Repair works and makers of pumps, presses and gear cases bore, face and mill heavy housings. They want several faces done in one setting, so that the bores stay in line. They need a table type horizontal boring mill: the work moves on a table, and a spindle that slides out of its head rises and falls beside it.

One operator sets positions and starts cuts at hand controls. The mill works two shifts among iron chips, and the owner's fitters and electricians keep it running for twenty years. It stands on the owner's concrete foundation. There is no compressed air.

We build 20 a year. The maker machines and fits large machine frames, and can't pay for large tooling kept for one product.

It must take ISO 50 (7:24) tool shanks with an M24 drawbolt, and have ISO 299 T-slots of size 22.

| Target | Limit |
|---|---|
| Work on the table | 5,000 kg |
| Clamping surface | at least 1,050 x 2,100 mm |
| Travel: table sideways / toward the spindle | at least 2,100 / 950 mm |
| Travel: head up / spindle out | at least 1,350 / 550 mm |
| Lowest spindle axis | at most 100 mm above the table |
| Spindle speeds | 25 rpm or less, to 1,000 or more |
| Torque at lowest speed | at least 2,500 N m |
| Power at the cutter, from 60 rpm | at least 10 kW |
| Boring thrust | at least 12 kN |
| Milling feed force, table full | at least 6 kN |
| Rapid travel, slides / spindle | at least 2.5 / 1.5 m/min |
| Spindle end, 500 mm out, 1 kN sideways | gives at most 0.1 mm |
| Position display, four axes | 0.01 mm |
| Floor, with all travels; height | 7 x 5.5 m; 3.8 m |
| Mass | at most 17 t |
| Supply | 400 V, at most 50 A |
| Electrical standard | EN 60204-1 |
| Works cost | at most €150,000 |

**Design reasoning**

**What the loads ask for**

Three cases size the machine.

- *Full table at the end of its travel.* With 5,000 kg of work and a table of about 2,700 kg, the load's centre stands 1,219 mm beside the bed's middle.
- *Heavy boring at low speed.* A 15 kW motor at 1,460 rpm gives 98 N m. Geared down to 21 rpm, that would be 6,700 N m, so something must slip before the gears break.
- *Deep boring.* The spindle reaches far out, and its bending spoils the bore.

**Choices that shape the machine**

| Question | Taken | Rejected, and why |
|---|---|---|
| What carries the table at full travel? | A saddle 4,660 mm long, with rollers under its wings | A saddle as long as the table: at 1,050 mm of travel two fifths of the table hang free |
| Feeds | One 3.7 kW motor, four clutches | A motor and drive for each axis: one axis cuts at a time, so three would stand idle at extra cost |
| Speeds | 18 gear steps | An electronic drive: 10 kW from 60 to 1,000 rpm is 17:1. With 4:1 at full power, it still needs shifted gears, and the converter's cost comes on top |
| Weight of the head | Counterweight inside the column | Hung on its screw: about 1,475 kg takes 14.5 kN of the 20 kN feed |
| Chip covers | Nested boxes | Rigid covers on the table: 2 x (1,050 + 1,050 + 2,100) = 8.4 m, over the 7 m floor |

**Keeping a loaded table level**

The table's soles bear over 2,200 mm. At 1,219 mm of travel they end 2,319 mm from the middle, and the saddle's ways end at 2,330, so they are always fully carried. The pressure is 7,700 x 9.81 / (2 x 190 x 2,200) = 0.09 N/mm².

The saddle would still tip, with only its keepers to hold it. The bed's ways end 415 mm from the middle, so table and work tip it with 7,700 x 0.804 = 6,200 kg m. The saddle's own 3,100 kg holds only 1,290. A leg under each wing therefore runs on foundation rails, 1,847 mm from the middle.

Seven boxes cover each side. Each of the six joints gives 416 mm, 2,496 together, for a range of 2,458 with overrun. Six boxes of this length would give only 2,080.

**A spindle inside a spindle**

The ISO 50 socket is 69.85 mm wide at its mouth. A 100 mm boring spindle leaves 15 mm of wall there; an 80 mm one would leave 5. With a 26 mm bore, it bends 1,000 x 508³ / (3 x 206,000 x 4.89 x 10⁶) = 0.043 mm at 500 mm out. At 80 mm it would be about 0.107, over the limit.

It slides in three bronze bushes inside a hollow milling spindle with a 215 mm nose. That runs in two 32030 taper bearings and a rear ball bearing with 2 mm to float. Two keys through its wall drive the boring spindle.

The feed nut pushes 195 mm beside the spindle's axis. At 15 kN the moment puts about 15 x 195 / 125 = 23 kN on each block of a size 35 roller guide, rated at 58 kN.

**Torque that stops at a limit**

The slowest speed is 1,460 x 35/54 x 22/58 x 21/79 x 19/85 = 21.3 rpm, and the fastest is 1,201. The large gear of the low range is clamped between two oiled linings with 120 kN. It slips at 2 x 0.1 x 120,000 x 0.1225 = 2,940 N m.

**One motor for four feeds**

The motor turns all clutch wheels at 1,750 x 21/88 x 26/32 = 339 rpm. A screw of 10 mm lead then gives 3.39 m/min, which the control holds at 3.2. An overload clutch slips at 80 N m, or 98 N m at a clutch wheel. At an efficiency of 0.39 that makes 2π x 98 x 0.39 / 0.01 = 24 kN, before gear losses.

Trapezoidal screws hold their slides when the clutch opens, so the feeds need no brakes.

**What 20 a year means for the pieces**

| Pieces | Material | Process, and what it asks |
|---|---|---|
| Bed, saddle, table, column, headstock, feed box | Iron GJL-300 | Cast round foam, so no large pattern is kept; open rooms and ribs; relieved, then milled |
| Bed and column ways | C45 | Milled, induction hardened, ground; located by tenons, screwed from behind |
| Handwheel, thrust carriage | Iron GJL-300 | Sand cast; draft from one parting plane |
| Gears | 20MnCr5 | Hobbed or milled, case hardened; teeth that slide into mesh are pointed |
| Milling / boring spindle | 42CrMo4 / 31CrMoV9 | Turned and ground; the second is nitrided |
| Feed shafts, screws | C45 | Turned; most bearing seats 30 mm, so one bearing and key size recur |
| Nuts, bushes | Bronze CuSn12 | Turned |
| Covers; cabinet, aprons | DC01; mostly S235 | Laser cut and folded, without dies |

Motors, magnetic clutches, bearings, roller guide, pumps, scales, readouts and switchgear are bought.

**Building it up**

1. Screw the ways to the bed and level it. Fit the shafts in its column seat, then the feed box.
2. Fit the table's gears to the saddle and lower it; add keepers, gibs and screw.
3. Fit the scale bar, the table with its screw, and the covers.
4. Stand the upright shafts, bolt on the column and lower the counterweight.
5. Build the headstock aside. The tapped clamping cotter goes in before the boring spindle, which shuts it in.
6. Lower the headstock, fit keepers and cap, and hang the chain.
7. Add pendant, cabinet, pumps and wiring.

Dowel holes are reamed through both pieces once these are aligned.

**Check against the brief**

Two things asked for below, the spindle's guard and a rotary table, are still missing from the model that follows, and hold up its release.

| Target | Verdict |
|---|---|
| 5,000 kg | Laid out for 6,000; needs rails in the foundation, which aren't part of the machine; to be tested |
| Several faces in one setting | Open: the table doesn't turn, so bores on other sides need a rotary table, still to be drawn |
| ISO 50, M24; T-slots 22 | Met: 7:24 socket, M24 drawbolt, seven 22 mm slots |
| No compressed air | Met: clutches are electric, clamps and drawbolt hand-worked |
| Two shifts for twenty years | Not shown: bearing, gear and way life to be worked out |
| Clamping surface | Met: 1,219 x 2,360 mm between the end troughs, for 1,050 x 2,100 |
| Travels | Met: 2,438 / 1,092 / 1,524 / 660 mm, for 2,100 / 950 / 1,350 / 550 |
| Lowest axis | Met: level with the table's top; 100 mm above is allowed |
| Speeds | Met: 21.3 to 1,201 rpm, for 25 to 1,000 |
| 2,500 N m | 2,940 by calculation; depends on friction, to be tested |
| 10 kW | 15 kW motor, so a third may be lost; to be tested |
| 12 kN thrust | Rated 15 kN; to be tested |
| 6 kN milling feed | At friction 0.1 the full table takes 7.6 of 15 kN, the saddle 10.6 of 20; to be tested |
| Rapids | Met: 3.2 and 1.98 m/min, for 2.5 and 1.5 |
| 0.1 mm at 1 kN | 0.043 from the bar alone; bushes and bearings to be tested |
| Display | Met: scales read 0.005 mm, for 0.01 |
| Floor, height | Met: about 6.1 x 4.85 m, 3.37 m high, within 7 x 5.5 and 3.8 |
| 17 t | Estimated at 14 to 15.5 t; to be weighed |
| 50 A | 41 A when running. The main motor starts direct on line, with a peak of about 7 x 29 = 200 A. At about twice its 98 N m, an estimated 1 kg m² reaches 153 rad/s in 153 / 196 = 0.8 s. A 50 A gG fuse carries the peak for longer than that; to be tested, and the buyer must be asked whether the supply allows it |
| EN 60204-1 | Two emergency stops, earthed 24 V circuit; to be tested |
| €150,000 | Not costed yet, which must be done before release; one feed motor, plain screws, foam casting and folded sheet serve it |

**Weak spots**

- The high range has no slip clutch. A sensor counts the spindle's keyways, and the controller stops the drive after a jam. Whether the gears survive until then has to be worked out; if not, this range needs a slip clutch too.
- The spindle has no guard, and that can't stay so: the mill must come with an adjustable screen before the tool, whose switch stops the spindle when it is opened. Its reach round large work has to be worked out, and it adds cost.
- Changing a bevel gear under the column means lifting the column.
- The bed's ways have wipers but no covers; if they wear too fast, covers must be added.
- Only the boring spindle has a hand feed.
- At the slip torque the 19-tooth pinion's roots see an estimated 350 N/mm², still to be tested.

design.py (build123d, millimetres) builds the pieces and their assembly, and ends with product, the parts list, where each made piece names the folder of its shop programs. Part 1 of 12:

FILE: design.py
"""Table type horizontal boring mill with a 100 mm spindle.

X is the table's travel (along x), W the saddle's (along y), Y the headstock's (along z) and Z the
boring spindle's (toward -y). Castings and their covers are dimensioned from the machine's datum:
the bed's underside, below the table's middle. Turned pieces have their axis along z. A pair of
numbers is a span (from, to), or the place of an axis in the other two coordinates.
"""
import math
from contextlib import contextmanager
from typing import NamedTuple

from build123d import *


PX, PY, UP = Vector(1, 0, 0), Vector(0, 1, 0), Vector(0, 0, 1)
NX, NY, DOWN = -PX, -PY, -UP
SIDES = (-1, 1)

BLUE = "#3a96f0 paint"

# Fits
PLAY = 0.05  # ways and running fits
TIGHT = 0.015  # a shaft's excess over a pressed hub or bearing: m5
STOP_GAP = 0.3  # left before a hard stop at the end of a travel
JOURNAL = 30 + TIGHT  # every hub and small bearing of the feed train
LARGE_TIGHT = 0.04  # the same from 48 up
SLIDING_END = 30 - 2 * TIGHT  # a shaft's end in its muff, where it is free to grow
BACKLASH, HELICAL_BACKLASH, MITRE_BACKLASH = 0.12, 0.2, 0.3  # taken off each tooth
KEY_W, KEY_TOP, KEY_ROOM = 8, 18, (0.02, 0.3)  # DIN 6885 in a 30 shaft, and what a hub's keyway is wider and deeper
GASKET_T, CASTING_STOCK = 0.5, 3
G_EIGHTH, G_QUARTER, G_HALF, G_THREE_QUARTERS = 9.728, 13.157, 20.955, 26.441  # ISO 228 pipe threads
PIPE_PITCH = {G_EIGHTH: 0.907, G_QUARTER: 1.337, G_HALF: 1.814, G_THREE_QUARTERS: 1.814}

# Rolling bearings: bore, outside, width
BALL_BEARINGS = {6205: (25, 52, 15), 6206: (30, 62, 16), 6207: (35, 72, 17), 6309: (45, 100, 25), 6026: (130, 200, 33)}
TAPER_BEARINGS = {30306: (30, 72, 20.75), 30214: (70, 125, 26.25), 32030: (150, 225, 48)}
ROLLER_BEARINGS = {"NUP307": (35, 80, 21), "NUP1010": (50, 80, 16), "NUP1013": (65, 100, 18)}
BEARINGS = BALL_BEARINGS | TAPER_BEARINGS | ROLLER_BEARINGS

TRAVELS, OVERRUN = [(-1219, 1219), (-760, 332), (-494, 1030), (-140, 520)], 10
X_RANGE, W_RANGE, Y_RANGE, Z_RANGE = ((low - OVERRUN, high + OVERRUN) for low, high in TRAVELS)

# Bed
BED_HALF, BED_Y, BED_H = 510, (-1417, 2100), 305
GUTTER_Z, RIM = 280, 20
WAY_X, WAY_Y, WAY_Z = (165, 415), (-1358, 1160), (385, 455)
PEDESTAL_X = (175, 385)
TENON_W, TENON_H, BED_TENON_X = 25, 6, 50  # each bolted way has a tenon all along it, in a groove of its seat
POCKET_DEPTH, POCKET_Z = 90, (52, 255)
POCKETS_Y = [(-1395, -1167), (-1143, -787), (-766, -613), (-580, -20), (4, 560), (584, 1146)]
BED_BAY, BED_RIB = 425, 20
SEAT_X, SEAT_Y, SEAT_Z = (-1080, 310), (1170, BED_Y[1]), 500
LEVELLER_L = 100
LEVELLERS = [(s * 467, y) for s in SIDES for y in (-1207, -680, -100, 480, 1060)] + [(467, 1540), (467, 2000)] + [(-1040, y) for y in (1260, 1635, 2010)]
ANCHOR_HOLES = [(s * 467, y) for s in SIDES for y in (-1300, -300, 700)] + [(467, 1860)]  # for the foundation's M24 bolts
BRACKET_X, BRACKET_Y, BRACKET_Z = (-60, 150), (-1040, -910), (300, 448)
TRAY_X, TRAY_Z, TRAY_ARMS_Y, TRAY_ARM_W, TROUGH_W = -990, (5, 55), (-650, 800), 170, 200
GUTTER_DRAINS, SHACKLE_HOLES = [(s * 460, 980) for s in SIDES], [(s * 447, 225) for s in SIDES]
PAN_X, PAN_Y, PAN_Z, PAN_T = (-294, 414), (1179, 2091), 10, 3  # closes the column seat from below
HAND_HOLE_X, HAND_HOLE_Y, HAND_HOLE_LAP = (-60, 140), (1870, 2030), 20  # over the muffs, to guide the shafts into them

# Feed train
LEAD_D, LEAD, Z_LEAD_D, Z_LEAD = 50, 10, 44, 7
FEED_SHAFT_D, FEED_Z = 40, 400
OUTPUTS = {"w": (0, FEED_Z), "x": (96, FEED_Z), "z": (-174, FEED_Z), "y": (-174, FEED_Z - 96)}
WHEEL_TEETH, LAY_TEETH, FEED_PAIR = 32, 26, (21, 88)  # modules 3, 3 and 2.5
LAYSHAFT = (-1.5 * (WHEEL_TEETH + LAY_TEETH), FEED_Z)
FEED_MOTOR = (LAYSHAFT[0] + 1.25 * sum(FEED_PAIR), FEED_Z)
BOX_X, BOX_Y, BOX_Z = (-250, 178), (BED_Y[1], 2385), (130, 540)  # its foot is the gear oil's tank
BOX_INSIDE_X, BOX_FLOOR, BOX_LID_T = (-234, 153), 146, 8
BOX_TOP = BOX_Z[1] + GASKET_T + BOX_LID_T
LID_PORTS = {"suction": (120, 2320), "return": (48, 2238), "filler": (-200, 2320)}
LID_SOCKET, BOX_DRAIN, BOX_SIGHT = (-87, 2150), (-200, 156), (-160, 330)  # filled to the sight glass, the reduction wheel dips
CLUTCH_ROOM_Y, MOTOR_ROOM_Y = (2125, 2262), (2287, 2360)
ARMATURE_Y, WHEEL_Y, REDUCTION_Y = 2195, 2225, 2325
SUPPORT_RING_T, SEAL_COVER_T, SEAL_SPIGOT = 2, 10, 9
OVERLOAD_Y, OVERLOAD_L, OVERLOAD_THREAD = 2300, 58, (0, 24)  # M50x1.5; the clutch slips at 80 N m, before a tooth clutch has its 100
LAY_BEARING_Y, SEALING_CAP_T = OVERLOAD_Y + OVERLOAD_L, 8  # the layshaft's rear seat is open to the press's anvil, and then capped
LINING_D, LINING_T, WEB_Z, PRESSURE_PLATE_T, DISC_SPRING_H = 120, 3, (35, 47), 8, 5.1
MUFF_Y, MUFF_L = 2025, 90
FEED_GEAR_W = 30
MITRE_TEETH, MITRE_MODULE, MITRE_Z = 20, 4, (31, 66)  # its seat on the shaft, from the apex
MITRE_KEY, MITRE_BACK, CLIP_END = 48.5, 46, 5  # a shaft stands so far beyond the hub that its circlip holds
UPRIGHT_X, Y_SCREW_Y, COLUMN_SHAFT_Y = OUTPUTS["y"][0], 1490, 1630
APEX = {"y": Vector(UPRIGHT_X, Y_SCREW_Y, OUTPUTS["y"][1]), "z": Vector(UPRIGHT_X, COLUMN_SHAFT_Y, FEED_Z)}
MITRE_HOUSING, MITRE_SHOULDER = 59, 82  # from an apex to the housing of the bearing next to it, and to the shoulder behind that bearing
CHAMBER_X, CHAMBER_Y = (-245, -103), (1425, 1700)  # round the mitres, packed with grease
FOOT_PLATE_X, FOOT_PLATE_Y, FOOT_PLATE_T = (-275, -73), (1405, 1720), 25
CHAMBER_NIPPLES, CHAMBER_PLUG = [(-110, apex.Y + 35) for apex in APEX.values()], (-116, 1590)  # one beside each pair, and a look hole that lets old grease out
THRUST_BEARING, THRUST_L = 30306, 50  # each lead screw has a pair, and the length over it
THRUST_COLLAR_L, THREAD_RUN_OUT, LEAD_ROOT, Z_LEAD_ROOT = 10, 16, 39, 36  # a screw's end passes through its nut, so its bearings butt on a loose collar
NUT_D, NUT_L, NUT_FLANGE_D, NUT_FLANGE_T = 70, 100, 104, 20
NUT_FLOAT = 0.2  # a nut finds its screw's line before its flange is tightened
Z_HELICAL, HELICAL_W = (2.5, 24), 28  # the hand feed: module and teeth, 45 degrees right hand
X_SPUR_TEETH = 50
PICKUP_TEETH, PICKUP_W, PICKUP_Y = 39, 28, 150  # a spur pair, module 3, takes the X feed off the bed shaft, and mitres turn it along the saddle
CROSS_SHAFT = (90, FEED_Z + 3 * PICKUP_TEETH)
X_APEX = Vector(OUTPUTS["x"][0], *CROSS_SHAFT)
X_SCREW = (0, CROSS_SHAFT[1] + 120)

# Saddle
SADDLE_HALF, SADDLE_BODY, SADDLE_Z, SADDLE_FLOOR = 2330, 420, WAY_Z[1], 475
SHOE_X, SHOE_Y, SHOE_TOP = 506, 550, 500
XWAY_Y, XWAY_Z = (260, 450), (670, 720)
SADDLE_RIBS = (0, 580, 900, 1240, 1700, 2000, 2300)
APRON_BOSSES = [s * x for s in SIDES for x in (580, 1240, 1700, 2300)]
APRON_BOSS_Z = (540, 638)
SCALE_BAR_HALF, SCALE_BAR_Y, SCALE_BAR_Z, SCALE_POST_X = 1280, (-528, -518), (630, 715), 60  # an angle carries the X scale, on five seats that are milled with the ways
SCALE_FOOT_Y, SCALE_FOOT_Z = (-550, SCALE_BAR_Y[1]), (SCALE_BAR_Z[0], 648)
X_LUG_HALF, X_LUG_W, X_LUG_TOP = 90, 136, 732
X_WALL = X_RANGE[1] + X_LUG_HALF + STOP_GAP
CROSS_RIB_X, X_GEAR_HUB = (180, 205), 13
PICKUP_HUB, PICKUP_BLOCK_T, PICKUP_BLOCK_FOOT = 26, 40, (128, 32)
PICKUP_SEAT_Z, PICKUP_SLIDE = SADDLE_FLOOR - 3, 24  # each block slides along a milled seat to its end, where the mitres mesh
HANGER_T, HANGER_OFFSET, HANGER_FOOT = 30, 25, (116, 18)
KEEPER_L, KEEPER_W, KEEPER_T, KEEPER_LAP = 1020, 91, 25, 26
LIP_GAPS = (PLAY, 2)  # beside the way that guides, and beside the other
GIB_L, GIB_H, GIB_T, GIB_TAPER, GIB_HEAD = 500, 45, 20, 1 / 100, 16
GIB_GAP, GIB_TAKE_UP = 27, 20  # a new gib's head stands off its slide, and is screwed in as the ways wear
GIB_LIP, W_LIP_Z, X_LIP_Z = (14, 60), WAY_Z[0] + 5, XWAY_Z[0] + 2  # the lip that backs a gib: from the way's flank, and its underside
GIB_STRIP_L, GIB_STRIP_EDGE, GIB_STRIP_T = 480, 8, 6  # screwed under the lip; a level gib lies on it
LEG_X, LEG_W, LEG_Z, ROLLER_Y, ROLLER_Z = 1847, 175, 108, 290, 155
APRON_Y, APRON_T, APRON_HALF, APRON_Z, APRON_CREST = 579, 4, 2338, (458, 681), (1285, 729)
JBOX_X, JBOX_Y, JBOX_Z, JBOX_T = (-1135, -755), (-740, -565), (420, 558), 3
JBOX_COVER_T, JBOX_COVER_RIM, JBOX_GASKET_T, JBOX_GASKET_GAP = 2, 18, 5, 3.5  # the cover laps the box and squeezes a foam gasket by 30%
ELBOW_AT, ELBOW_H, ELBOW_L = (-815, -625), 22, 45
SWITCH_X, SWITCH_Z, SWITCH_RISE = 1310, 630, 70
GEAR_CASE_X, GEAR_CASE_Y, GEAR_CASE_TOP, GEAR_CASE_WALL = 1470, (-110, 200), 718, 20  # round the X spur gears, packed with grease
SUMP_R, SUMP_HALF, SUMP_T, SUMP_CHEEK_T = 64.5, 24.5, 3, 8  # the oil bath of the sliding spur gear
SHOE_D, CLAMP_SHOE_L, SLIDE_CLAMP_L, SLIDE_CLAMP_HEAD = 20, 16, 190, (48, 36)  # the X and W clamps, M24
LIMIT_DOG_H, LIMIT_DOG_T, LIMIT_DOG_FLAT, LIMIT_TRIP = 95, 16, 20, 3.5  # W and Y; every dog presses its switch in by LIMIT_TRIP
W_SWITCHES_Y, W_SWITCH_Z, Y_DOG_X = (340, 460), 425, -252

# Table and its way covers
TABLE_HALF, TABLE_W, TABLE_Z = 1268, 1219, (746, 914)
TABLE_BAND_Z, SIDE_COVER_T = 870, 3
SLOTS, SLOT_PITCH, TABLE_CHAMFER = 7, 166, 1
SLOTS_Y = [(k - (SLOTS - 1) / 2) * SLOT_PITCH for k in range(SLOTS)]
SLOT_THROAT, SLOT_HEAD, SLOT_HEAD_H, SLOT_DEPTH = 22, 38, 17, 45  # ISO 299 T-slot 22
GROOVE_PITCH, TROUGH_X = 625, (1180, 1250)
CROSS_GROOVES_X = [(k * GROOVE_PITCH - 8, k * GROOVE_PITCH + 8) for k in (-1, 0, 1)]
LIP_HALF, SOLE_HALF, SOLE_RELIEF, X_KEEPER_X = 1230, 1100, 2, 550  # soles, guiding lip and keepers bear only where they never leave the saddle's ways
CARRIER_END, CARRIER_HALF, CARRIER_Z, CARRIER_END_T, FLANGE_T = 3030, 537, (428, 700), 10, 15
COVER_BOXES, COVER_L, COVER_T, COVER_FLANGE_H = 7, 442, 2, 30
COVER_TOP, COVER_RISE, COVER_HALF, COVER_SPREAD = 736, 8, 540, 3  # the smallest box, and the step to the next
COVER_PITCH = (CARRIER_END - TABLE_HALF - COVER_L) / (COVER_BOXES - 1)
COVER_WIPER_W, CATCH_W, CATCH_RISE = 10, 45, 4  # the ends of a back panel stand up over its box, and the next box's wiper pulls them

# Column
COLUMN_X, COLUMN_Y, COLUMN_Z, COLUMN_WALL = (-932, -195), (1232, 1990), (SEAT_Z, 3020), 25
COLUMN_FOOT_T, CHANNEL_X, BAY_X = 60, -255, -285
YWAY_FACE = -112
FRONT_WAY_Y, REAR_WAY_Y, REAR_WAY_T, YWAY_Z = (COLUMN_Y[0], 1385), (1700, 1850), 30, (600, COLUMN_Z[1])
FRONT_TENON_Y, REAR_TENON_Y = 1305, 1728
CAP_X, CAP_Z, CAP_FLOOR, CAP_WALL = (COLUMN_X[0], 127), (COLUMN_Z[1], 3244), 3045, 16
HATCH_X, HATCH_Y = (-760, 95), (1262, 1960)
CHAIN_AT, WEIGHT_AT = (57, 1847), (-600, 1611)
WEIGHT_SIZE, WEIGHT_TOP, WEIGHT_RODS = (440, 540, 830), 2440, 200
LIFTING_HOLE, WEIGHT_PIN_DROP = (-543, 2763), 160
OVAL_HALVES, OVAL_RIM_W, OVAL_RIM_H = (180, 58), 7, 2
SHEAVE_D, SHEAVE_Z, SHEAVE_PIN_END_D = 140, 3135, 25

# Headstock
HEAD_X, HEAD_Y, HEAD_Z = (YWAY_FACE, 240), (1164, 2220), (1204, 1850)
HEAD_INSIDE_X, HEAD_FLOOR = (-87, 220), 1220
WING_X, WING_Y = -295, 2010  # widens behind the column to carry the motor
ROOMS_Y = [(1190, 1255), (1280, 1530), (1555, 1825), (1870, 2180)]  # between the bearing walls
FRONT_PLATE_T, TOP_COVER_T = 20, 12
HEAD_FACE, HEAD_TOP = HEAD_Y[0] - FRONT_PLATE_T, HEAD_Z[1] + GASKET_T + TOP_COVER_T
LUG_X, LUG_Y, LUG_TOP = -240, (1399, 1694), 1380  # reaches between the ways
KEEPER_X, KEEPER_Y = -295, (1150, 1270)
SPINDLE = (22, 1408)
BAR_D, BAR_TIP, NOSE_D, NOSE_Y = 100, 926, 215, 1082
TAPER_D, TAPER_L, DRIVE_KEY_W = 69.85, 101.8, 25.4  # ISO 297 size 50, 7:24
MAIN_BEARINGS_Y, GEAR_SEAT_D = (1212, 1252), 135  # the web between the 32030 pair
SPINDLE_KEY_Y, SPINDLE_KEY_W, SPINDLE_KEY_TOP = (1926, 2120), 20, 73
SLIP_D, SLIP_HUB_D, SLIP_HUB_L, SLIP_FLATS, SLIP_THREAD = 300, 180, 90, 170, (56, 90)  # M180x3
SLIP_WEB_Z, SLIP_RING_T, SLIP_SPRING_H = (17, 31), 12, 14.2
REAR_BEARING_Y, NOSE_WIPER_W = HEAD_Y[1] - 33, 8
REAR_FLOAT = 2  # behind the rear bearing, for the spindle's growth
GUIDE_BUSH_D, GUIDE_BUSH_L, GUIDE_BUSH_TIGHT = 114, 100, 0.05
BUSH_OIL_Z, BUSH_GROOVE, BAR_NIPPLE_R = 14, (5, 1.5), 95  # a nipple sunk in the nose oils the bar: a ring groove and a long one in each bush lead on to the keys
# A screw across the nose draws two cotters against the boring spindle: 45 N m on it hold 20 kN
COTTER_D, COTTER_R, COTTER_Z, COTTER_SPAN, COTTER_SEAT, COTTER_THREAD_L = 26, 57, 26, (3, 80), 27, 29
TAPPED_COTTER_END = 45  # it lies at the blind end of the bore, shut in by the boring spindle
Z_SCREW = (160, 1270)
# A size 35 roller guide with two blocks takes the moment of the Z nut, which pushes beside the spindle. The rail's foot lies in a groove of a ledge in the tail
Z_RAIL, Z_RAIL_SIZE, Z_RAIL_GROOVE, Z_RAIL_PITCH, Z_BLOCK_SIZE = (-27, 1255), (34, 30), 4, 80, (100, 124, 48)
Z_RAIL_HOLES, Z_RAIL_RIB = 12, 32  # M8 at the standard pitch of a size 35 rail, each through a rib of the ledge
HAND_SHAFT = (1430, Z_SCREW[1] + math.prod(Z_HELICAL) * math.sqrt(2))
HAND_BOSS_X, DIAL_D, DIAL_L, HANDWHEEL_X, HANDWHEEL_D = 292, 270, 76, 430, 272
HANDWHEEL_L, HAND_PUSH = 50, 28  # the wheel runs loose until it is pushed in onto its key
SIGHT_AT = (1267, 1648)
SPEED_PLATE_AT = (1210, 1275)
MANIFOLD_X, MANIFOLD_Y, TOP_H = (150, HEAD_X[1]), (1150, 1490), 42
WIPER_BACK, WIPER_GAP, FELT_Z, FELT_DEPTH = -40, 1, (HEAD_TOP + 16, HEAD_TOP + 26), 8
HEAD_CLAMP, CLAMP_PLATE_Y, CLAMP_PLATE_H, REAR_KEEPER_L = (1868, 1527), (1822, 1960), 94, 270
CLAMP_SLACK, CLAMP_HUB_D, CLAMP_HUB_L, CLAMP_HANDLE_Z = 0.25, 68, 45, 32
HEAD_CLAMP_SLACK, CLAMP_RACE, CLAMP_RACE_PROUD = 0.1, (17, 30, 4), 0.5  # the hub bears on a needle thrust bearing
TAIL_Y, TAIL_WALL = (HEAD_Y[1], 3180), 12
TAIL_SECTION = [(-95, 1204), (225, 1204), (225, 1525), (-10, 1525), (-95, 1470)]
TAIL_FACE, TAIL_COVER_T, TAIL_FLANGE_T = TAIL_SECTION[1][0], 6, 25
# A flap falls shut over the drawbolt's hole. As it is swung aside, its hub presses a switch that stops the spindle
FLAP_D, FLAP_DROP, FLAP_HUB_R, FLAP_T, FLAP_SWING, FLAP_PIN_R = 100, 70, 32, 20, 90, 19
STOP_BOX_AT, STOP_BOX_SIZE = (40, 1290), (68, 53)  # a second stop button at the tail
CARRIAGE_Y, CARRIAGE_WEB, CARRIAGE_ARM_X = (2800, 2920), 40, 210
Z_STOP_Y = TAIL_Y[0] + TAIL_FLANGE_T + 3
Z_RAIL_Y = (Z_STOP_Y + 1, TAIL_Y[1] - 1)
CARRIAGE_FOOT_Y = (Z_STOP_Y + Z_RANGE[1] + STOP_GAP, TAIL_Y[1] + Z_RANGE[0] - STOP_GAP)  # its ends are the hard stops
CARRIAGE_FOOT_Z = (Z_RAIL[1] + Z_BLOCK_SIZE[2], 1341)
SENSOR_Y, SENSOR_GAP, SENSOR_L = 2259, 2, 80  # a proximity switch counts the boring spindle's two keyways
Z_NIPPLE_X, GREASE_PORT_Y = 205, 2600  # the Z nut is greased through a plugged port in the tail's cover
THRUST_NIPPLE_R, GREASE_RING_T = 76, 0.5  # the 30214 pair is greased through the tail's top with the spindle drawn in, and two rings keep the grease in it
TONGUE_L, CARRIAGE_ARM_Z, SLIDER_SLOT_Z, SLIDER_SLOT_W = 80, (1355, 1410), 1395, 11
SLIDER_X, SLIDER_L, SLIDER_Z = (TAIL_FACE + TAIL_COVER_T + 0.5, 275), 84, (1345, 1412)
LAMP_FOOT, LAMP_END, LAMP_AIM, LAMP_STUD, LAMP_BRACKET_T = Vector(281, 1264, 1845), Vector(353, 965, 2170), Vector(0.2, -0.85, -0.5), 40, 30

# Gear oil in the headstock: up the riser to the manifold, down to gears, bearings and sight glass, and back by the floor
RISER_AT, RETURN_AT = (218, 1847), (200, 2130)
SUPPLY_WAY, RETURN_WAY = (PX.rotate(Axis.Z, angle) for angle in (65, 135))  # the supply hoses hang beside the feed box, and the return behind the column
GALLERY, SPRAY = (195, HEAD_TOP + 22), (168, 1836)
SPRAY_Y, JETS_Y, JET_D = (SIGHT_AT[0] + 5, HEAD_Y[1] - 15), (1347, 1429, 1511, 1640, 1717, 1800, 1946, 2100), 0.8
JET_L = 8  # a like jet meters each of the manifold's two drops; the eleven hold 0.75 to 1.3 bar at 3.5 l/min
OIL_PIPE_D, BEARING_PIPE_D, PIPE_SOCKET_L = 10, 6, 40

# Way oil: from the pump to a distributor on the saddle and one under the headstock, then by tubes and drillings to the grooves
OIL_WAY_D, OIL_PORT_L, OIL_GROOVE_W, OIL_GROOVE_DEPTH = 5.5, 12, 6, 1.5
CROSS_WAY_D = 4.9  # a drilling that an M6 set screw closes
WAY_HOSE_D, HEAD_HOSE_Y = 8, 1980
TABLE_GALLERY_Z, DRIP_ARM_Z, OIL_HOSE_HOLE, OIL_TUBE_HOLES = 760, (570, 590), (-540, 530), [(-60, 545), (-80, 545)]

# Speed gears, 18 steps from 21 to 1200 rpm: driving and driven teeth
INPUT_PAIR = (35, 54)
FIRST_PAIRS = [(22, 58), (33, 47), (27, 53)]
SECOND_PAIRS = [(21, 79), (57, 43), (37, 63)]
FINAL_PAIRS = [(19, 85), (60, 44)]
MODULE, FINAL_MODULE, FINAL_W = 3, 4, 40
RIMS = {"first": (25, 25, 25), "second": (36, 16, 25), "final": (FINAL_W, FINAL_W)}  # by their loads; two neighbours together are narrower than a shift
RIM_GAPS = {"first": 3, "second": 3, "final": 6}
TOOTH_RIDGE, TOOTH_ROOF = 0.4, 110  # the ends of teeth that slide into mesh are pointed: the width of the ridge, and the angle over it
COLLAR_L, GROOVE_W = 45, 12
SLEEVES = {"first": (52, 48), "second": (52, 48), "final": (64, 58)}  # of each cluster: diameter and flats
GROOVES_D = {name: d + 8 for name, (d, _) in SLEEVES.items()}
SHIFT, CRANK_R, CRANK_X = 54, 110, 203
CRANK_BOSS_D, CRANK_BOSS_X = 40, 215.5  # a milled boss keeps each crank off the cast wall
SPLINES = {"first": (40, 36, 7), "second": (40, 36, 7), "final": (50, 46, 9)}  # ISO 14: major, minor, rib; hubs centre on the minor
SPLINE_BARS = {name: tuple(size - PLAY for size in sizes) for name, sizes in SPLINES.items()}
SPLINE_HUBS = {name: (major + 0.3, minor, rib + PLAY) for name, (major, minor, rib) in SPLINES.items()}
MIDDLE_BEARINGS = {"first": "NUP1010", "second": "NUP1010", "final": "NUP1013"}  # each on a splined sleeve
MIDDLE_BEARING_SINKS = {"first": 6, "second": 6, "final": 9}  # how deep it lies in its wall
REAR_BEARINGS = {"first": "NUP307", "second": "NUP307", "final": 6309}
FRONT_BEARINGS = {"first": 6207, "second": 6207, "final": 6309}
WALL_BOSS = 6  # lengthens the seats of the third shaft and the Z screw in the second wall
FORK_T, FORK_BUSH_D, JAW_X, JAW_FLOORS = GROOVE_W - 0.2, 22, (164, CRANK_X - 5), (170, 184)
FORK_BUSH_BORE, FORK_BUSH_L = 16 + PLAY, 94  # long, so that a fork doesn't cock on its rail
SHIFT_ANGLE = math.degrees(math.asin(SHIFT / CRANK_R))
LINE_3, LINE_2, LINE_1, LINE_M = 78, 66, 180, 210  # from each axis to the one that drives it
INPUT_Y, MOTOR_TURN = 2170, 133

# Cabinet, pendant, readouts
CABINET_X, CABINET_Y, CABINET_Z, CABINET_T = (-1250, COLUMN_X[0]), (COLUMN_Y[0], 2045), (641, 2691), 3
DOOR_X, DOOR_DEPTH, DOOR_T, RETURN = -1275, 22, 2, 25
HINGE_AT, HINGES_Z, DOOR_SWING = (-1251.5, 1222), (950, 2380), 137
LATCH_AT, ISOLATOR_AT, PILOT_AT, METERS_AT = (1927, 1652), (1858, 1392), (1670, 2495), [(1845, 1818), (1697, 1818)]
DOOR_PLATES = {"Door title plate": [(1686, 2628)], "Rating plate": [(1480, 1833)], "Legend plate": [(1675, 2560), (1855, 1471)]}
EYES_X, EYES_APART = -1110, 740
INLET_AT, INLET_L, OUTLET_AT = (-1177, 740), 12, (-1085, 748)
ARM_AT, ARM_Z, ARM_D, ARM_RANGE, ARM_FOOT = (-850, 1350), 3337, 48.3, (-50, 35), 3060
PENDANT_AT, PENDANT_SIZE, PENDANT_TOP, PENDANT_RANGE = (735, 890), (272, 150, 405), 1733, (0, 200)
STOP_FINGER, STOP_FINGER_ANGLE, STOP_PIN_R, STOP_PIN_DEPTH = (80, 28, 10), 100, 68, 18  # on the arm, between two pins in the cap
DROP_D, TUBE_WALL, SWIVEL_Z, PANEL_T, READOUT_TRAY_T = 42.4, 5, 2985, 4, 5
SWIVEL_D, SWIVEL_THREAD_D, SWIVEL_NUT_Z, SWIVEL_RING = 64, 56, (-42, -14), (53, 8)  # a ring on the drop tube turns on a bronze nut, M56x1.5, in the collar
PANEL_HOLE = 22.3  # IEC 60947-5-1
BUTTON_ROWS = (("forward", "halt", "reverse"), ("minus", "hold", "plus"), ("reset", "rapid", "inch"))  # spindle, feed, and the rest
BUTTONS = {net: (60 * (k - (len(row) - 1) / 2), 110 - 75 * n) for n, row in enumerate(BUTTON_ROWS) for k, net in enumerate(row)}
STOP_AT, KNOBS_Z = (0, -130), (1613, 1552)
POST_FOOT, POST_D = Vector(BOX_X[1], 2200, 280), 42.4
READOUT_AT, READOUT_TURN, READOUT_TILT, READOUT_SIZE = Vector(662, 2205, 795), 46, 8, (305, 220)
DOOR_BAR, DOOR_BAR_INSET, DOOR_SEAL = 20, 5, (15, 4.5)  # a frame of square tube stiffens the door and carries its seal

# Electrics. On the mounting plate x runs toward the hinges, y is the height and z points to the door.
PLATE_FACE, PLATE_W, PLATE_Z, PLATE_T = -960, 700, (960, 2440), 6
PLATE_BOSS_L, ROW_PITCH = CABINET_X[1] - CABINET_T - PLATE_FACE - PLATE_T, 320
WELD_PILOT_D, WELD_PILOT_L = 14, 2.5  # locates a boss in its hole in the cabinet's back
ROWS = [ISOLATOR_AT[1] + ROW_PITCH * k for k in range(-1, 4)]
DUCT_W, DUCT_H, DUCT_WALL, DUCT_SLOT, DUCT_SLOT_PITCH = 60, 100, 2, 10, 20
DIN_W, DIN_CROWN, DIN_H, DIN_T, DIN_SEAT = 35, 27, 7.5, 1, 5.5  # EN 60715 rail, and how deep it lies in a unit's back
LONG_RAIL, MIDDLE_RAIL, SHORT_RAIL, END_STOP_W = 560, 170, 126, 8
GLANDS = {20: (7, 24, 24, 13, 24), 32: (8, 36, 31, 21, 36), 40: (9, 45, 36, 28, 46)}  # EN 62444: thread, flats, height, bore, nut
GLAND_NUT_T, CLIP_BAND, CLIP_LEG, CLIP_REACH, EARTH_STUD_Z, EARTH_LUG_T = 3, 2.3, 1.8, 7.5, (4, 20), 1.5
SOCKETS = {12: (12, 10), 23: (23, 22), 40: (40, 32)}  # round connectors: diameter and height
PENDANT_ENTRY, LEDGE_Z, LEDGE_W, LEDGE_LIP = (ARM_AT[1], 2600), 540, 62, 30


class Cable(NamedTuple):
    """A cable that leaves a terminal strip, with the net of each core."""
    mm2: float
    d: float
    amps: float
    nets: str
    screened: bool = False


class RailUnit(NamedTuple):
    """A bought unit for the rail: width, height and depth, its nose's height, its shoulders' depth, and its terminals a side."""
    bought: str
    grams: float
    wide: float
    high: float
    deep: float
    nose: float
    shoulder: float
    poles: int


def limit_cables(axis):
    """Each switch has an input of its own, and bars only the way toward it."""
    return {f"{axis} {end}": Cable(0.5, 5, 0.01, f"+24V {axis}_{end}") for end in ("low", "high")}


ENCODER_NETS = "enc_5V enc_0V enc_A+ enc_A- enc_B+ enc_B-"
BRAKE_CORES = {"brake_L": ["white 1.5 mm2", 0.5], "N": ["blue 1.5 mm2", 0.5]}  # the thin pair in the main motor's cable
SADDLE_LIMITS = limit_cables("x") | limit_cables("w")
SCALE_CABLES = {f"{axis} scale": Cable(0.14, 4.5, 0.08, f"{axis}_5V {axis}_0V {axis}_A {axis}_B", True) for axis in "xwyz"}
STRIPS = {
    "X1": {"supply": Cable(16, 20.3, 41, "L1 L2 L3 PE")},
    "X2": {"feed motor": Cable(2.5, 10.6, 11, "A1 A2 F1 F2 PE"), "oil pump": Cable(1.5, 8, 1, "2U 2V 2W PE"), "way pump": Cable(0.75, 5.7, 0.5, "way_L N PE"),
           "readout": Cable(0.75, 5.7, 0.2, "L N PE"), "outlet": Cable(0.75, 5.7, 1.5, "outlet_L outlet_N PE")},
    "X3": {"encoder": Cable(0.25, 6, 0.05, ENCODER_NETS, True), "clutches": Cable(0.5, 7.6, 1.3, " ".join(f"{axis}_clutch 0V" for axis in OUTPUTS)),
           **limit_cables("y"), "saddle": Cable(0.5, 7.6, 0.01, " ".join(cable.nets for cable in SADDLE_LIMITS.values()))},
    "X4": {"main motor": Cable(10, 19, 29, f"U V W PE {' '.join(BRAKE_CORES)}")},
    "X5": {"lamp": Cable(0.5, 5, 0.9, "+24V 0V"), **limit_cables("z"), "oil switch": Cable(0.5, 5, 0.01, "+24V oiled"), "flap": Cable(0.5, 5, 0.3, "safe shut"),
           "tail stop": Cable(0.5, 5.7, 0.1, "S13 S12 S23 S22"), "spindle sensor": Cable(0.5, 5, 0.02, "+24V 0V turning"),
           **{name: SCALE_CABLES[name] for name in ("y scale", "z scale")}},
    "X6": {"pendant": Cable(0.5, 12, 0.1, f"+24V {' '.join(BUTTONS)} {' '.join(f'{axis}_chosen' for axis in OUTPUTS)} S11 S13 S21 S23 +10V rate common", True)},
    "X7": {"door": Cable(0.75, 8.1, 0.05, "+24V 0V load+ load- feed+ feed- PE")},
    "X8": {**SADDLE_LIMITS, **{name: SCALE_CABLES[name] for name in ("x scale", "w scale")}},
}
TERMINALS = {strip: [(name, net) for name, cable in cables.items() for net in cable.nets.split()] for strip, cables in STRIPS.items()}
STRIP_WAYS = (16, 26)
RAIL_UNITS = {
    "Isolator": RailUnit("switch disconnector 3-pole 63 A 400 V with door coupling shaft", 330, 72, 80, 70, 45, 50, 3),
    "Distribution block": RailUnit("distribution block 3-pole 100 A, 4 ways a pole", 340, 108, 85, 50, 60, 40, 12),
    "Earth bar": RailUnit("earth bar for the rail, 9 ways of 16 mm2", 120, 88, 48, 40, 24, 32, 9),
    "Main breaker": RailUnit("circuit breaker 3-pole D40 400 V", 204, 53.4, 85, 68, 45, 44, 3),
    "Feed breaker": RailUnit("circuit breaker 3-pole C16 400 V", 204, 53.4, 85, 68, 45, 44, 3),
    "Drive fuses": RailUnit("fuse holder 3-pole with semiconductor fuses 10 x 38, gR 20 A, 690 V AC and DC", 190, 53.4, 85, 68, 45, 44, 3),
    "Pump breaker": RailUnit("motor circuit breaker 1 to 1.6 A 400 V", 260, 45, 89, 78, 45, 50, 3),
    "Transformer breaker": RailUnit("circuit breaker 2-pole D4 400 V", 136, 35.6, 85, 68, 45, 44, 2),
    "Control breaker": RailUnit("circuit breaker 1-pole C4 230 V", 67, 17.8, 85, 68, 45, 44, 1),
    "Outlet breaker": RailUnit("residual current breaker with overload protection 1-pole and N, B2 30 mA 230 V", 190, 35.6, 85, 68, 45, 44, 2),
    "Line contactor": RailUnit("contactor 3-pole 40 A with 1 NO and 1 mirror contact, coil 24 V DC", 930, 55, 122, 120, 68, 91, 6),
    "Reversing contactor": RailUnit("reversing contactor pair 3-pole 40 A, interlocked and wired to hold themselves, with NO and mirror contacts, coils 24 V DC", 1970, 119, 122, 120, 68, 91, 8),
    "Overload relay": RailUnit("thermal overload relay 23 to 32 A on a rail base, 1 NC", 510, 55, 100, 115, 55, 75, 4),
    "Current transducer": RailUnit("current transducer 50 A to 10 V, self-powered", 150, 36, 85, 68, 45, 44, 3),
    "Contactor": RailUnit("contactor 3-pole 25 A with 1 mirror contact, coil 24 V DC", 254, 45, 85, 97, 51, 68, 5),
    "Safety relay": RailUnit("safety relay 24 V, two channels, monitored reset", 193, 22.5, 100, 115, 80, 95, 5),
    "Controller": RailUnit("PLC module 24 V 24 in 16 out", 700, 150, 100, 75, 70, 55, 27),
    "Clutch relays": RailUnit("relay module, 4 channels 24 V 6 A with freewheel diodes", 140, 36, 90, 76, 60, 50, 5),
    "Power supply": RailUnit("rail power supply 24 V 5 A 120 W, with two 0 V terminals", 432, 40, 125, 113, 110, 100, 3),
    "Power terminals": RailUnit("rail terminals 16 mm2 76 A, 5 and earth", 180, 72, 55.5, 55, 42, 45, 6),
    **{f"Terminal strip {ways}": RailUnit(f"rail terminals 2.5 mm2 24 A, row of {ways}", round(7.3 * ways), 5.2 * ways, 47.7, 42, 33.4, 31.5, ways) for ways in STRIP_WAYS},
    "End stop": RailUnit("end stop for 35 mm rail, screw clamp", 9, END_STOP_W, 46, 30, 20, 24, 0),
}
UNITS = {  # by their letters in the circuit
    **{strip: f"Terminal strip {min(ways for ways in STRIP_WAYS if ways >= len(nets))}" for strip, nets in TERMINALS.items()},
    "X1": "Power terminals", "X4": "Power terminals", "XD": "Distribution block", "PE": "Earth bar", "K0": "Line contactor", "F4": "Outlet breaker",
    "Q0": "Isolator", "Q1": "Main breaker", "Q2": "Feed breaker", "Q3": "Pump breaker", "Q4": "Transformer breaker", "F1": "Overload relay", "F2": "Control breaker",
    "F3": "Control breaker", "K1": "Reversing contactor", "K2": "Contactor", "K3": "Contactor", "K4": "Contactor", "K5": "Clutch relays", "B1": "Current transducer",
    "A1": "Safety relay", "A2": "Controller", "G1": "Power supply", "U1": "Feed drive", "T1": "Transformer",
    "F5": "Drive fuses", "F6": "Drive fuses", "R1": "Line reactor",
}
FOOT_UNITS = {  # screwed to the plate
    "Feed drive": RailUnit("digital four-quadrant DC drive with encoder feedback, speed range 2000:1, 3 x 400 V, armature 400 V 15 A, with field supply", 5400, 160, 190, 190, 130, 90, 16),
    "Transformer": RailUnit("control transformer 400 V to 230 V, 1000 VA, N earthed", 13500, 150, 140, 150, 90, 70, 4),
    "Line reactor": RailUnit("commutating line reactor 3 x 400 V 13 A, 4% impedance", 2900, 100, 120, 110, 70, 60, 4),
}


# ---------------------------------------------------------------- shapes that many pieces use

def both(half):
    return (-half, half)


def about(middle, width):
    return (middle - width / 2, middle + width / 2)


def on_side(sign, span):
    return (sign * span[0], sign * span[1])


def middle(span):
    return (span[0] + span[1]) / 2


def length(span):
    return span[1] - span[0]


def inset(span, by):
    return (span[0] + by, span[1] - by)


def at_angle(radius, angle, centre=(0, 0)):
    return (centre[0] + radius * math.cos(math.radians(angle)), centre[1] + radius * math.sin(math.radians(angle)))


def place(at, axis=UP, toward=None):
    """The place of a piece whose z lies along axis, and whose x (its keyway) points toward."""
    if toward is None:
        toward = PX if abs(axis.Z) > 0.9 else UP - axis * axis.Z
    return Plane(Vector(at), x_dir=toward, z_dir=axis).location


def at_x(axis, x):
    return Vector(x, *axis)


def at_y(axis, y):
    return Vector(axis[0], y, axis[1])


def at_z(axis, z):
    return Vector(*axis, z)


def block(x, y, z, radius=0, along=Axis.Z):
    (x0, x1), (y0, y1), (z0, z1) = sorted(x), sorted(y), sorted(z)
    solid = Solid.make_box(x1 - x0, y1 - y0, z1 - z0, Plane((x0, y0, z0)))
    return solid.fillet(radius, solid.edges().filter_by(along)) if radius else solid


def round_x(d, axis, span):
    return Solid.make_cylinder(d / 2, abs(length(span)), Plane(at_x(axis, min(span)), z_dir=PX))


def round_y(d, axis, span):
    return Solid.make_cylinder(d / 2, abs(length(span)), Plane(at_y(axis, min(span)), z_dir=PY))


def round_z(d, axis, span):
    return Solid.make_cylinder(d / 2, abs(length(span)), Plane(at_z(axis, min(span))))


def outline(points):
    return Face(Wire.make_polygon(points))


def run_x(section, span):
    """A section drawn in (y, z), run along x."""
    return Solid.extrude(Plane.YZ.offset(span[0]) * section, PX * length(span))


def run_y(section, span):
    """A section drawn in (x, z), run along y."""
    return Solid.extrude(Plane.XZ.offset(-span[0]) * section, PY * length(span))


def run_z(section, span):
    return Solid.extrude(Plane.XY.offset(span[0]) * section, UP * length(span))


def spun(profile):
    """A solid of revolution about z from (radius, z) points."""
    return Solid.revolve(outline([(r, 0, z) for r, z in profile]), 360, Axis.Z)


def turned(start, *steps, bore=0, edge=0):
    """Steps of (diameter, up to z) from z = start, with a chamfer on both ends."""
    profile, z = [], start
    for d, end in steps:
        profile += [(d / 2, z), (d / 2, end)]
        z = end
    if edge:
        first, last = profile[0][0], profile[-1][0]
        profile = [(first - edge, start), (first, start + edge), *profile[1:-1], (last, z - edge), (last - edge, z)]
    return spun([(bore / 2, start), *profile, (bore / 2, z)])


def hexagon(across_flats, span):
    return run_z(outline([at_angle(across_flats / math.sqrt(3), 60 * k) for k in range(6)]), span)


def link(a, b, width):
    """The outline of a straight bar from a to b."""
    a, b = Vector(*a), Vector(*b)
    across = UP.cross(b - a).normalized() * (width / 2)
    return outline([a - across, b - across, b + across, a + across])


def folded(points, t):
    """The section of a sheet that lies left of the line through points, with square bends of inside radius t."""
    points = [Vector(*p) for p in points]
    lefts = [UP.cross(b - a).normalized() for a, b in zip(points, points[1:])]
    shifts = [lefts[0], *(a + b for a, b in zip(lefts, lefts[1:])), lefts[-1]]
    others = [p + s * t for p, s in zip(points, shifts)]
    face = outline(points + others[::-1])
    for k in range(1, len(points) - 1):
        radii = (2 * t, t) if lefts[k - 1].cross(lefts[k]).Z > 0 else (t, 2 * t)
        for corner, radius in zip((points[k], others[k]), radii):
            face = face.fillet_2d(radius, [face.vertices().sort_by_distance(corner)[0]])
    return face


def channel(span, height, t):
    return folded([(span[0], height[1]), (span[0], height[0]), (span[1], height[0]), (span[1], height[1])], t)


def pan(width, height, depth, t):
    """A sheet on z = 0 with its four edges folded up, and relieved corners."""
    return run_y(channel(about(0, width), (0, depth), t), about(0, height - 4 * t - 1)), run_x(channel(about(0, height), (0, depth), t), about(0, width - 4 * t - 1))


def bends(points, radii):
    """Where each corner's arc begins, its crown, and where it ends."""
    for before, corner, after, radius in zip(points, points[1:], points[2:], radii):
        a, b = (corner - before).normalized(), (after - corner).normalized()
        half = math.radians(a.get_angle(b)) / 2
        yield corner - a * radius * math.tan(half), corner + (b - a).normalized() * radius * (1 / math.cos(half) - 1), corner + b * radius * math.tan(half)


def bent(points, radii, d, wall=0):
    """A rod or tube through points, with one bend radius at each corner."""
    points, edges = [Vector(p) for p in points], []
    start = points[0]
    for enter, crown, leave in bends(points, radii):
        edges += [Edge.make_line(start, enter), Edge.make_three_point_arc(enter, crown, leave)]
        start = leave
    end = Plane(points[0], z_dir=points[1] - points[0])
    section = Face(Wire.make_circle(d / 2, end), [Wire.make_circle(d / 2 - wall, end)] if wall else [])
    return Solid.sweep(section, Wire([*edges, Edge.make_line(start, points[-1])]))


def join(*solids):
    add(list(solids))


def cut(*solids):
    add(list(solids), mode=Mode.SUBTRACT)


def involute(base, r):
    angle = math.acos(min(1, base / r))
    return math.tan(angle) - angle


def teeth(module, count, turn=0, helix=0, backlash=BACKLASH):
    """The outline of a 20 degree involute gear. A flank lies on x, so two gears mesh when their x point at each other."""
    lean = math.cos(math.radians(helix))
    pitch = module * count / 2 / lean
    base = pitch * math.cos(math.atan(math.tan(math.radians(20)) / lean))
    tip, root = pitch + module, pitch - 1.25 * module
    foot, arcs = max(base, root), 2 if count < 30 and not helix else 1
    blend = 0.5 * module if count < 20 else 0

    def point(r, tooth, flank, wider=0):
        half = (math.pi * module / 2 - backlash) / lean / (2 * pitch) + involute(base, pitch) - involute(base, r) + wider / r
        return at_angle(r, turn + (tooth + 0.25) * 360 / count + flank * math.degrees(half))

    radii = [foot + (tip - foot) * (k / (2 * arcs)) ** 1.3 for k in range(2 * arcs + 1)]
    edges = []
    for tooth in range(count):
        for flank in SIDES:
            edges += [Edge.make_three_point_arc(*(point(r, tooth, flank) for r in radii[2 * k:2 * k + 3])) for k in range(arcs)]
            if foot > root:
                edges.append(Edge.make_line(point(root + blend, tooth, flank), point(foot, tooth, flank)))
            if blend:
                edges.append(Edge.make_three_point_arc(*(point(root + up * blend, tooth, flank, out * blend) for up, out in ((1, 0), (0.3, 0.3), (0, 1)))))
        edges += [Edge.make_line(point(tip, tooth, -1), point(tip, tooth, 1)), Edge.make_line(point(root, tooth, 1, blend), point(root, tooth + 1, -1, blend))]
    return Face(Wire(edges))


def pointed_rim(module, count, width, ends, turn=0):
    """A spur rim on z = 0 whose teeth are pointed at the lower end (-1), the upper one (1) or both."""
    pitch, slope = module * count / 2, 1 / math.tan(math.radians(TOOTH_ROOF / 2))

    def vee(r, end):
        half, face = r * math.tan(math.pi / count) - TOOTH_RIDGE / 2, width * (end > 0)
        return Wire.make_polygon([(r, -half, face), (r, half, face), (r, 0, face - end * half * slope)])

    notches = [Solid.make_loft([vee(pitch + s * 1.15 * module, end) for s in SIDES], True) for end in ends]
    return run_z(teeth(module, count, turn), (0, width)).cut(*(Rot(0, 0, turn + (k + 0.75) * 360 / count) * notch for notch in notches for k in range(count))).solid()


def helical_rim(module, count):
    twist = math.degrees(HELICAL_W * math.sqrt(2) / (module * count))
    start = Pos(0, 0, -HELICAL_W / 2) * teeth(module, count, -twist / 2, 45, HELICAL_BACKLASH)
    return Solid.extrude_linear_with_rotation(start, (0, 0, -HELICAL_W / 2), (0, 0, HELICAL_W), twist)


def mitre_rim():
    """Straight bevel teeth at 45 degrees, with the apex at the origin. Each gap is that of the spur gear on the back cone."""
    pitch = MITRE_MODULE * MITRE_TEETH / 2
    back = pitch * math.sqrt(2)
    base, radii = back * math.cos(math.radians(20)), (back - 1.2 * MITRE_MODULE, back, back + 1.25 * MITRE_MODULE)

    def point(r, flank):
        half = (math.pi * MITRE_MODULE / 2 + MITRE_BACKLASH) / (2 * back) + involute(base, r) - involute(base, back)
        return at_angle(r, flank * math.degrees(half), (-back, 0))

    section = Wire([*(Edge.make_three_point_arc(*(point(r, s) for r in radii)) for s in SIDES), *(Edge.make_line(point(r, -1), point(r, 1)) for r in radii[::2])])
    gap = Solid.make_loft([Plane((k * pitch, 0, k * pitch), x_dir=PX + DOWN, z_dir=PX + UP) * section.scale(k, (0, 0, 0)) for k in (0.6, 1.05)], True)
    blank = spun([(0, MITRE_Z[0]), (25, MITRE_Z[0]), (30, 26), at_angle(MITRE_MODULE, -45, (pitch, pitch)), (2 * pitch - MITRE_BACK, MITRE_BACK), (0, MITRE_BACK)])
    return blank.cut(*(Rot(0, 0, (k - 0.25) * 360 / MITRE_TEETH) * gap for k in range(MITRE_TEETH))).solid()


def key_seat(z, width=KEY_W - TIGHT):
    """The seat of a DIN 6885 key 8 x 7 x 25 in a 30 shaft, with its middle at z."""
    return block((KEY_TOP - 7, KEY_TOP), about(0, width), about(z, 25), width / 2 - 0.01, Axis.X)


def lead_ins(d, span, edge=0.5):
    """A bore with a chamfer at each mouth."""
    (low, high), r = span, d / 2
    return spun([(0, low), (r + edge, low), (r, low + edge), (r, high - edge), (r + edge, high), (0, high)])


def keyed_bore(span, d=30, key_w=KEY_W, key_top=KEY_TOP):
    return lead_ins(d, span), block((0, key_top + KEY_ROOM[1]), about(0, key_w + KEY_ROOM[0]), span)


def sliding_bore(span):
    """The bore of a gear that slides on a feed shaft; its feather key is left standing."""
    return round_z(FEED_SHAFT_D, (0, 0), span) - block((-25, -16), both(5 - PLAY), span)


def spline(major, minor, width, span):
    """ISO 14 straight-sided spline with eight ribs."""
    ribs = [Rot(0, 0, 45 * k) * block(both(major), about(0, width), span) for k in range(4)]
    return (round_z(minor, (0, 0), span).fuse(*ribs) & round_z(major, (0, 0), span)).solid()


def flatted(d, across, span):
    return (round_z(d, (0, 0), span) & block(about(0, across), both(d), span)).solid()

def thrust_seats(where, seal=THRUST_COLLAR_L):
    """Seats for two taper roller bearings back to back. The screw's end lies toward -z; the bore runs on to z = seal for a shaft seal."""
    _, outside, width = BEARINGS[THRUST_BEARING]
    return where * turned(-THRUST_L, (outside, width - THRUST_L), (62, -width), (outside, seal)), *THRUST_CAP_SCREWS.at(outer_end(where)).taps()


def outer_end(where):
    return where * Pos(0, 0, -THRUST_L) * Rot(180, 0, 0)


def gib_pocket(where, room=0.3):
    """room: what it is wider than the gib at each edge."""
    return where * run_z(outline([(0, 0), (GIB_L + 20, 0), (GIB_L + 20, GIB_T - (GIB_L + 20) * GIB_TAPER), (0, GIB_T)]), both(GIB_H / 2 + room))


def tenon(at, groove=False):
    """The span across a way's tenon, or across its groove."""
    return about(at, TENON_W + groove * KEY_ROOM[0])


def swing_groove(d, z, angles):
    """A groove 3 deep round a tube, whose ends meet the tip of an M6 stop screw."""
    section = Rot(0, 0, angles[0]) * outline([(d / 2 - 3, 0, z - 5), (d, 0, z - 5), (d, 0, z + 5), (d / 2 - 3, 0, z + 5)])
    ends = [Rot(0, 0, a) * block((d / 2 - 3, d), on_side(s, (-1, 3.05)), about(z, 10)) for a, s in zip(angles, SIDES)]
    return Solid.revolve(section, length(angles), Axis.Z).fuse(*ends).solid()


def oil_port(where, depth):
    """A G1/8 port in the face at where, and the drilling behind it."""
    return where * turned(-depth, (OIL_WAY_D, -OIL_PORT_L), (G_EIGHTH, 0))


def oil_grooves(where, reach, half, branches):
    """A groove along x in the way face at where, with branches across it."""
    side, depth, radius = about(0, OIL_GROOVE_W), (-OIL_GROOVE_DEPTH, 0), OIL_GROOVE_W / 2 - 0.01
    places = [reach * (2 * k / (branches - 1) - 1) for k in range(branches)]
    return [where * block(x, y, depth, radius) for x, y in ((both(reach), side), *((about(x, OIL_GROOVE_W), both(half)) for x in places))]


CAP_HEADS = {4: (7, 3), 5: (8.5, 4), 6: (10, 5), 8: (13, 6), 10: (16, 8), 12: (18, 10), 16: (24, 14), 24: (36, 19)}  # ISO 4762: head, key
BUTTON_HEADS = {4: (7.6, 2.5), 5: (9.5, 3), 6: (10.5, 4), 8: (14, 5)}  # ISO 7380
CLEARANCE = {4: 4.5, 5: 5.5, 6: 6.6, 8: 9, 10: 11, 12: 13.5, 16: 17.5, 24: 26}
WIDE_CLEARANCE = {6: 7, 8: 10}  # ISO 273 coarse, in long sheets
COUNTERBORE = {4: 8, 5: 10, 6: 11, 8: 15, 10: 18, 12: 20, 16: 26, 24: 40}


class Screws(NamedTuple):
    """A set of like screws: seats lie under the heads, way is where the shanks point, grip is what they clamp."""
    d: int
    long: int
    way: Vector
    seats: list
    grip: float
    sunk: float = 0
    button: bool = False
    headless: bool = False

    def holes(self, series=CLEARANCE):
        steps = [(COUNTERBORE[self.d], 0)] if self.sunk else []
        hole = turned(-self.sunk, *steps, (series[self.d], self.grip))
        return [place(seat, self.way) * hole for seat in self.seats]

    def taps(self):
        hole = round_z(self.d, (0, 0), (self.grip, self.long + self.d / 2))
        return [place(seat, self.way) * hole for seat in self.seats]

    def only(self, *indices):
        return self._replace(seats=[self.seats[k] for k in indices])

    def at(self, *places):
        """The same set on copies of its piece, which all face one way."""
        way = (places[0] * Pos(self.way)).position - places[0].position
        return self._replace(way=way, seats=[(p * Pos(Vector(seat))).position for p in places for seat in self.seats])


def set_screw(tip, way, wall):
    """An M6 x 8 set screw whose tip bears at a point, under a wall of that thickness."""
    return Screws(6, 8, way, [Vector(tip) - way * 8], 8 - wall, headless=True)


class Dowels(NamedTuple):
    """Pins across a joint: tight in the piece that lies along way, a push fit through the one that is so thick."""
    way: Vector
    seats: list
    thick: float
    d: int = 10
    long: int = 40

    def holes(self):
        return [place(seat, self.way) * round_z(self.d + 0.01, (0, 0), (-self.thick, 0)) for seat in self.seats]

    def sockets(self):
        return [place(seat, self.way) * round_z(self.d - 0.02, (0, 0), (0, self.long / 2 + 3)) for seat in self.seats]

    at = Screws.at


SHAFT_CLIPS = {25: (23.9, 1.3, 1.2, 4.4, 3, 2, 4.2), 30: (28.6, 1.6, 1.5, 5, 3.5, 2, 4.2), 40: (37.5, 1.85, 1.75, 6, 4.4, 2.5, 5.6),
               130: (126, 4.15, 4, 11.6, 10.7, 4, 12)}  # DIN 471: groove, slot, thickness, lug, width, hole, gap
BORE_CLIPS = {62: (65, 2.15, 2, 7.3, 5.5, 2.5, 8.1), 80: (83.5, 2.65, 2.5, 8.5, 7, 3, 10), 100: (103.5, 3.15, 3, 9.2, 8.4, 3.5, 12)}  # DIN 472


class Clip(NamedTuple):
    """A circlip on a shaft or in a bore. It bears on the face at z, and lies above it (side 1) or below."""
    d: int
    z: float
    side: int

    def groove(self):
        floor, slot, *_ = (SHAFT_CLIPS | BORE_CLIPS)[self.d]
        low, high = sorted((self.z, self.z + self.side * slot))
        return turned(low, (self.d + 2, high), bore=floor) if floor < self.d else turned(low, (floor, high))


def grid(xs, ys, zs):
    return [(x, y, z) for x in xs for y in ys for z in zs]


def ring(d, count, z, start=45):
    return [(*at_angle(d / 2, start + 360 * k / count), z) for k in range(count)]


# ---------------------------------------------------------------- where pieces meet

HALF_TURN = Rot(0, 0, 180)
ENDS = {"near": Location(), "far": HALF_TURN}  # the saddle's two wings; near is -x

SHAFT_3 = at_angle(FINAL_MODULE * sum(FINAL_PAIRS[0]) / 2, LINE_3, SPINDLE)
SHAFT_2 = at_angle(MODULE * sum(SECOND_PAIRS[0]) / 2, LINE_2, SHAFT_3)
SHAFT_1 = at_angle(MODULE * sum(FIRST_PAIRS[0]) / 2, LINE_1, SHAFT_2)
MAIN_MOTOR = at_angle(MODULE * sum(INPUT_PAIR) / 2, LINE_M, SHAFT_1)


def forward(axis, y, angle=0):
    """The place of a piece of the spindle drive: its z points to the table."""
    return place(at_y(axis, y), NY, at_y(at_angle(1, angle), 0))


class Shifter(NamedTuple):
    """A sliding cluster with its fork and lever. back: its rear face; hang: 1 if the crank points up; step: how far it stands from its middle place."""
    shaft: tuple
    line: float
    back: float
    rims: float
    rail: tuple
    pivot_z: float
    hang: int
    step: int

    @property
    def groove(self):
        return self.back - self.rims - COLLAR_L + 10 + GROOVE_W / 2

    @property
    def jaw_z(self):
        return self.pivot_z + self.hang * (CRANK_R - 7)

    @property
    def rest(self):
        return place((HEAD_X[1], self.groove - self.step * SHIFT, self.pivot_z), PX, UP * self.hang)

    @property
    def lever(self):
        return self.rest * Rot(0, 0, -self.hang * self.step * SHIFT_ANGLE)


RIM_STARTS = {name: [sum(rims[:k]) + k * RIM_GAPS[name] for k in range(len(rims))] for name, rims in RIMS.items()}  # from a cluster's rear face
CLUSTER_L = {name: RIM_STARTS[name][-1] + rims[-1] for name, rims in RIMS.items()}
FRONT_RAIL, REAR_RAIL = (SHAFT_1[0], 1590), (199, 1822)
SHIFTERS = {
    "first": Shifter(SHAFT_1, LINE_1, 1470, CLUSTER_L["first"], FRONT_RAIL, 1693, -1, 0),
    "second": Shifter(SHAFT_2, LINE_2, 1764, CLUSTER_L["second"], REAR_RAIL, 1638, 1, 0),
    "final": Shifter(SHAFT_3, LINE_3, SPINDLE_KEY_Y[1] - 2 * SHIFT, CLUSTER_L["final"], REAR_RAIL, 1721, -1, -1),
}
DETENT_R, DETENT_L, DETENT_BALL, DETENT_TRAVEL, SHIFT_HUB_D = 32, 26, 8, 2.5, 84  # an M12 ball plunger in each lever's hub
LEVER_BORE, LEVER_BORE_L, RING_LEAD_IN = 20, 25, (3, 18)  # length and angle of the lead-in for the hub's O-ring, ISO 3601-2

W_SCREW_AT = place(at_y(OUTPUTS["w"], BRACKET_Y[0] + THRUST_L), PY)
W_SEAL_Z = length(BRACKET_Y) - THRUST_L  # flush with the bracket, so that no pocket holds chips
X_LINE = math.degrees(math.atan2(CROSS_SHAFT[0] - X_SCREW[0], X_SCREW[1] - CROSS_SHAFT[1]))
X_SCREW_AT = place(at_x(X_SCREW, -X_WALL), PX) * Rot(0, 0, 2 * X_LINE + 180)
Y_SCREW_AT = place((UPRIGHT_X, Y_SCREW_Y, CAP_Z[0] + THRUST_COLLAR_L), DOWN)
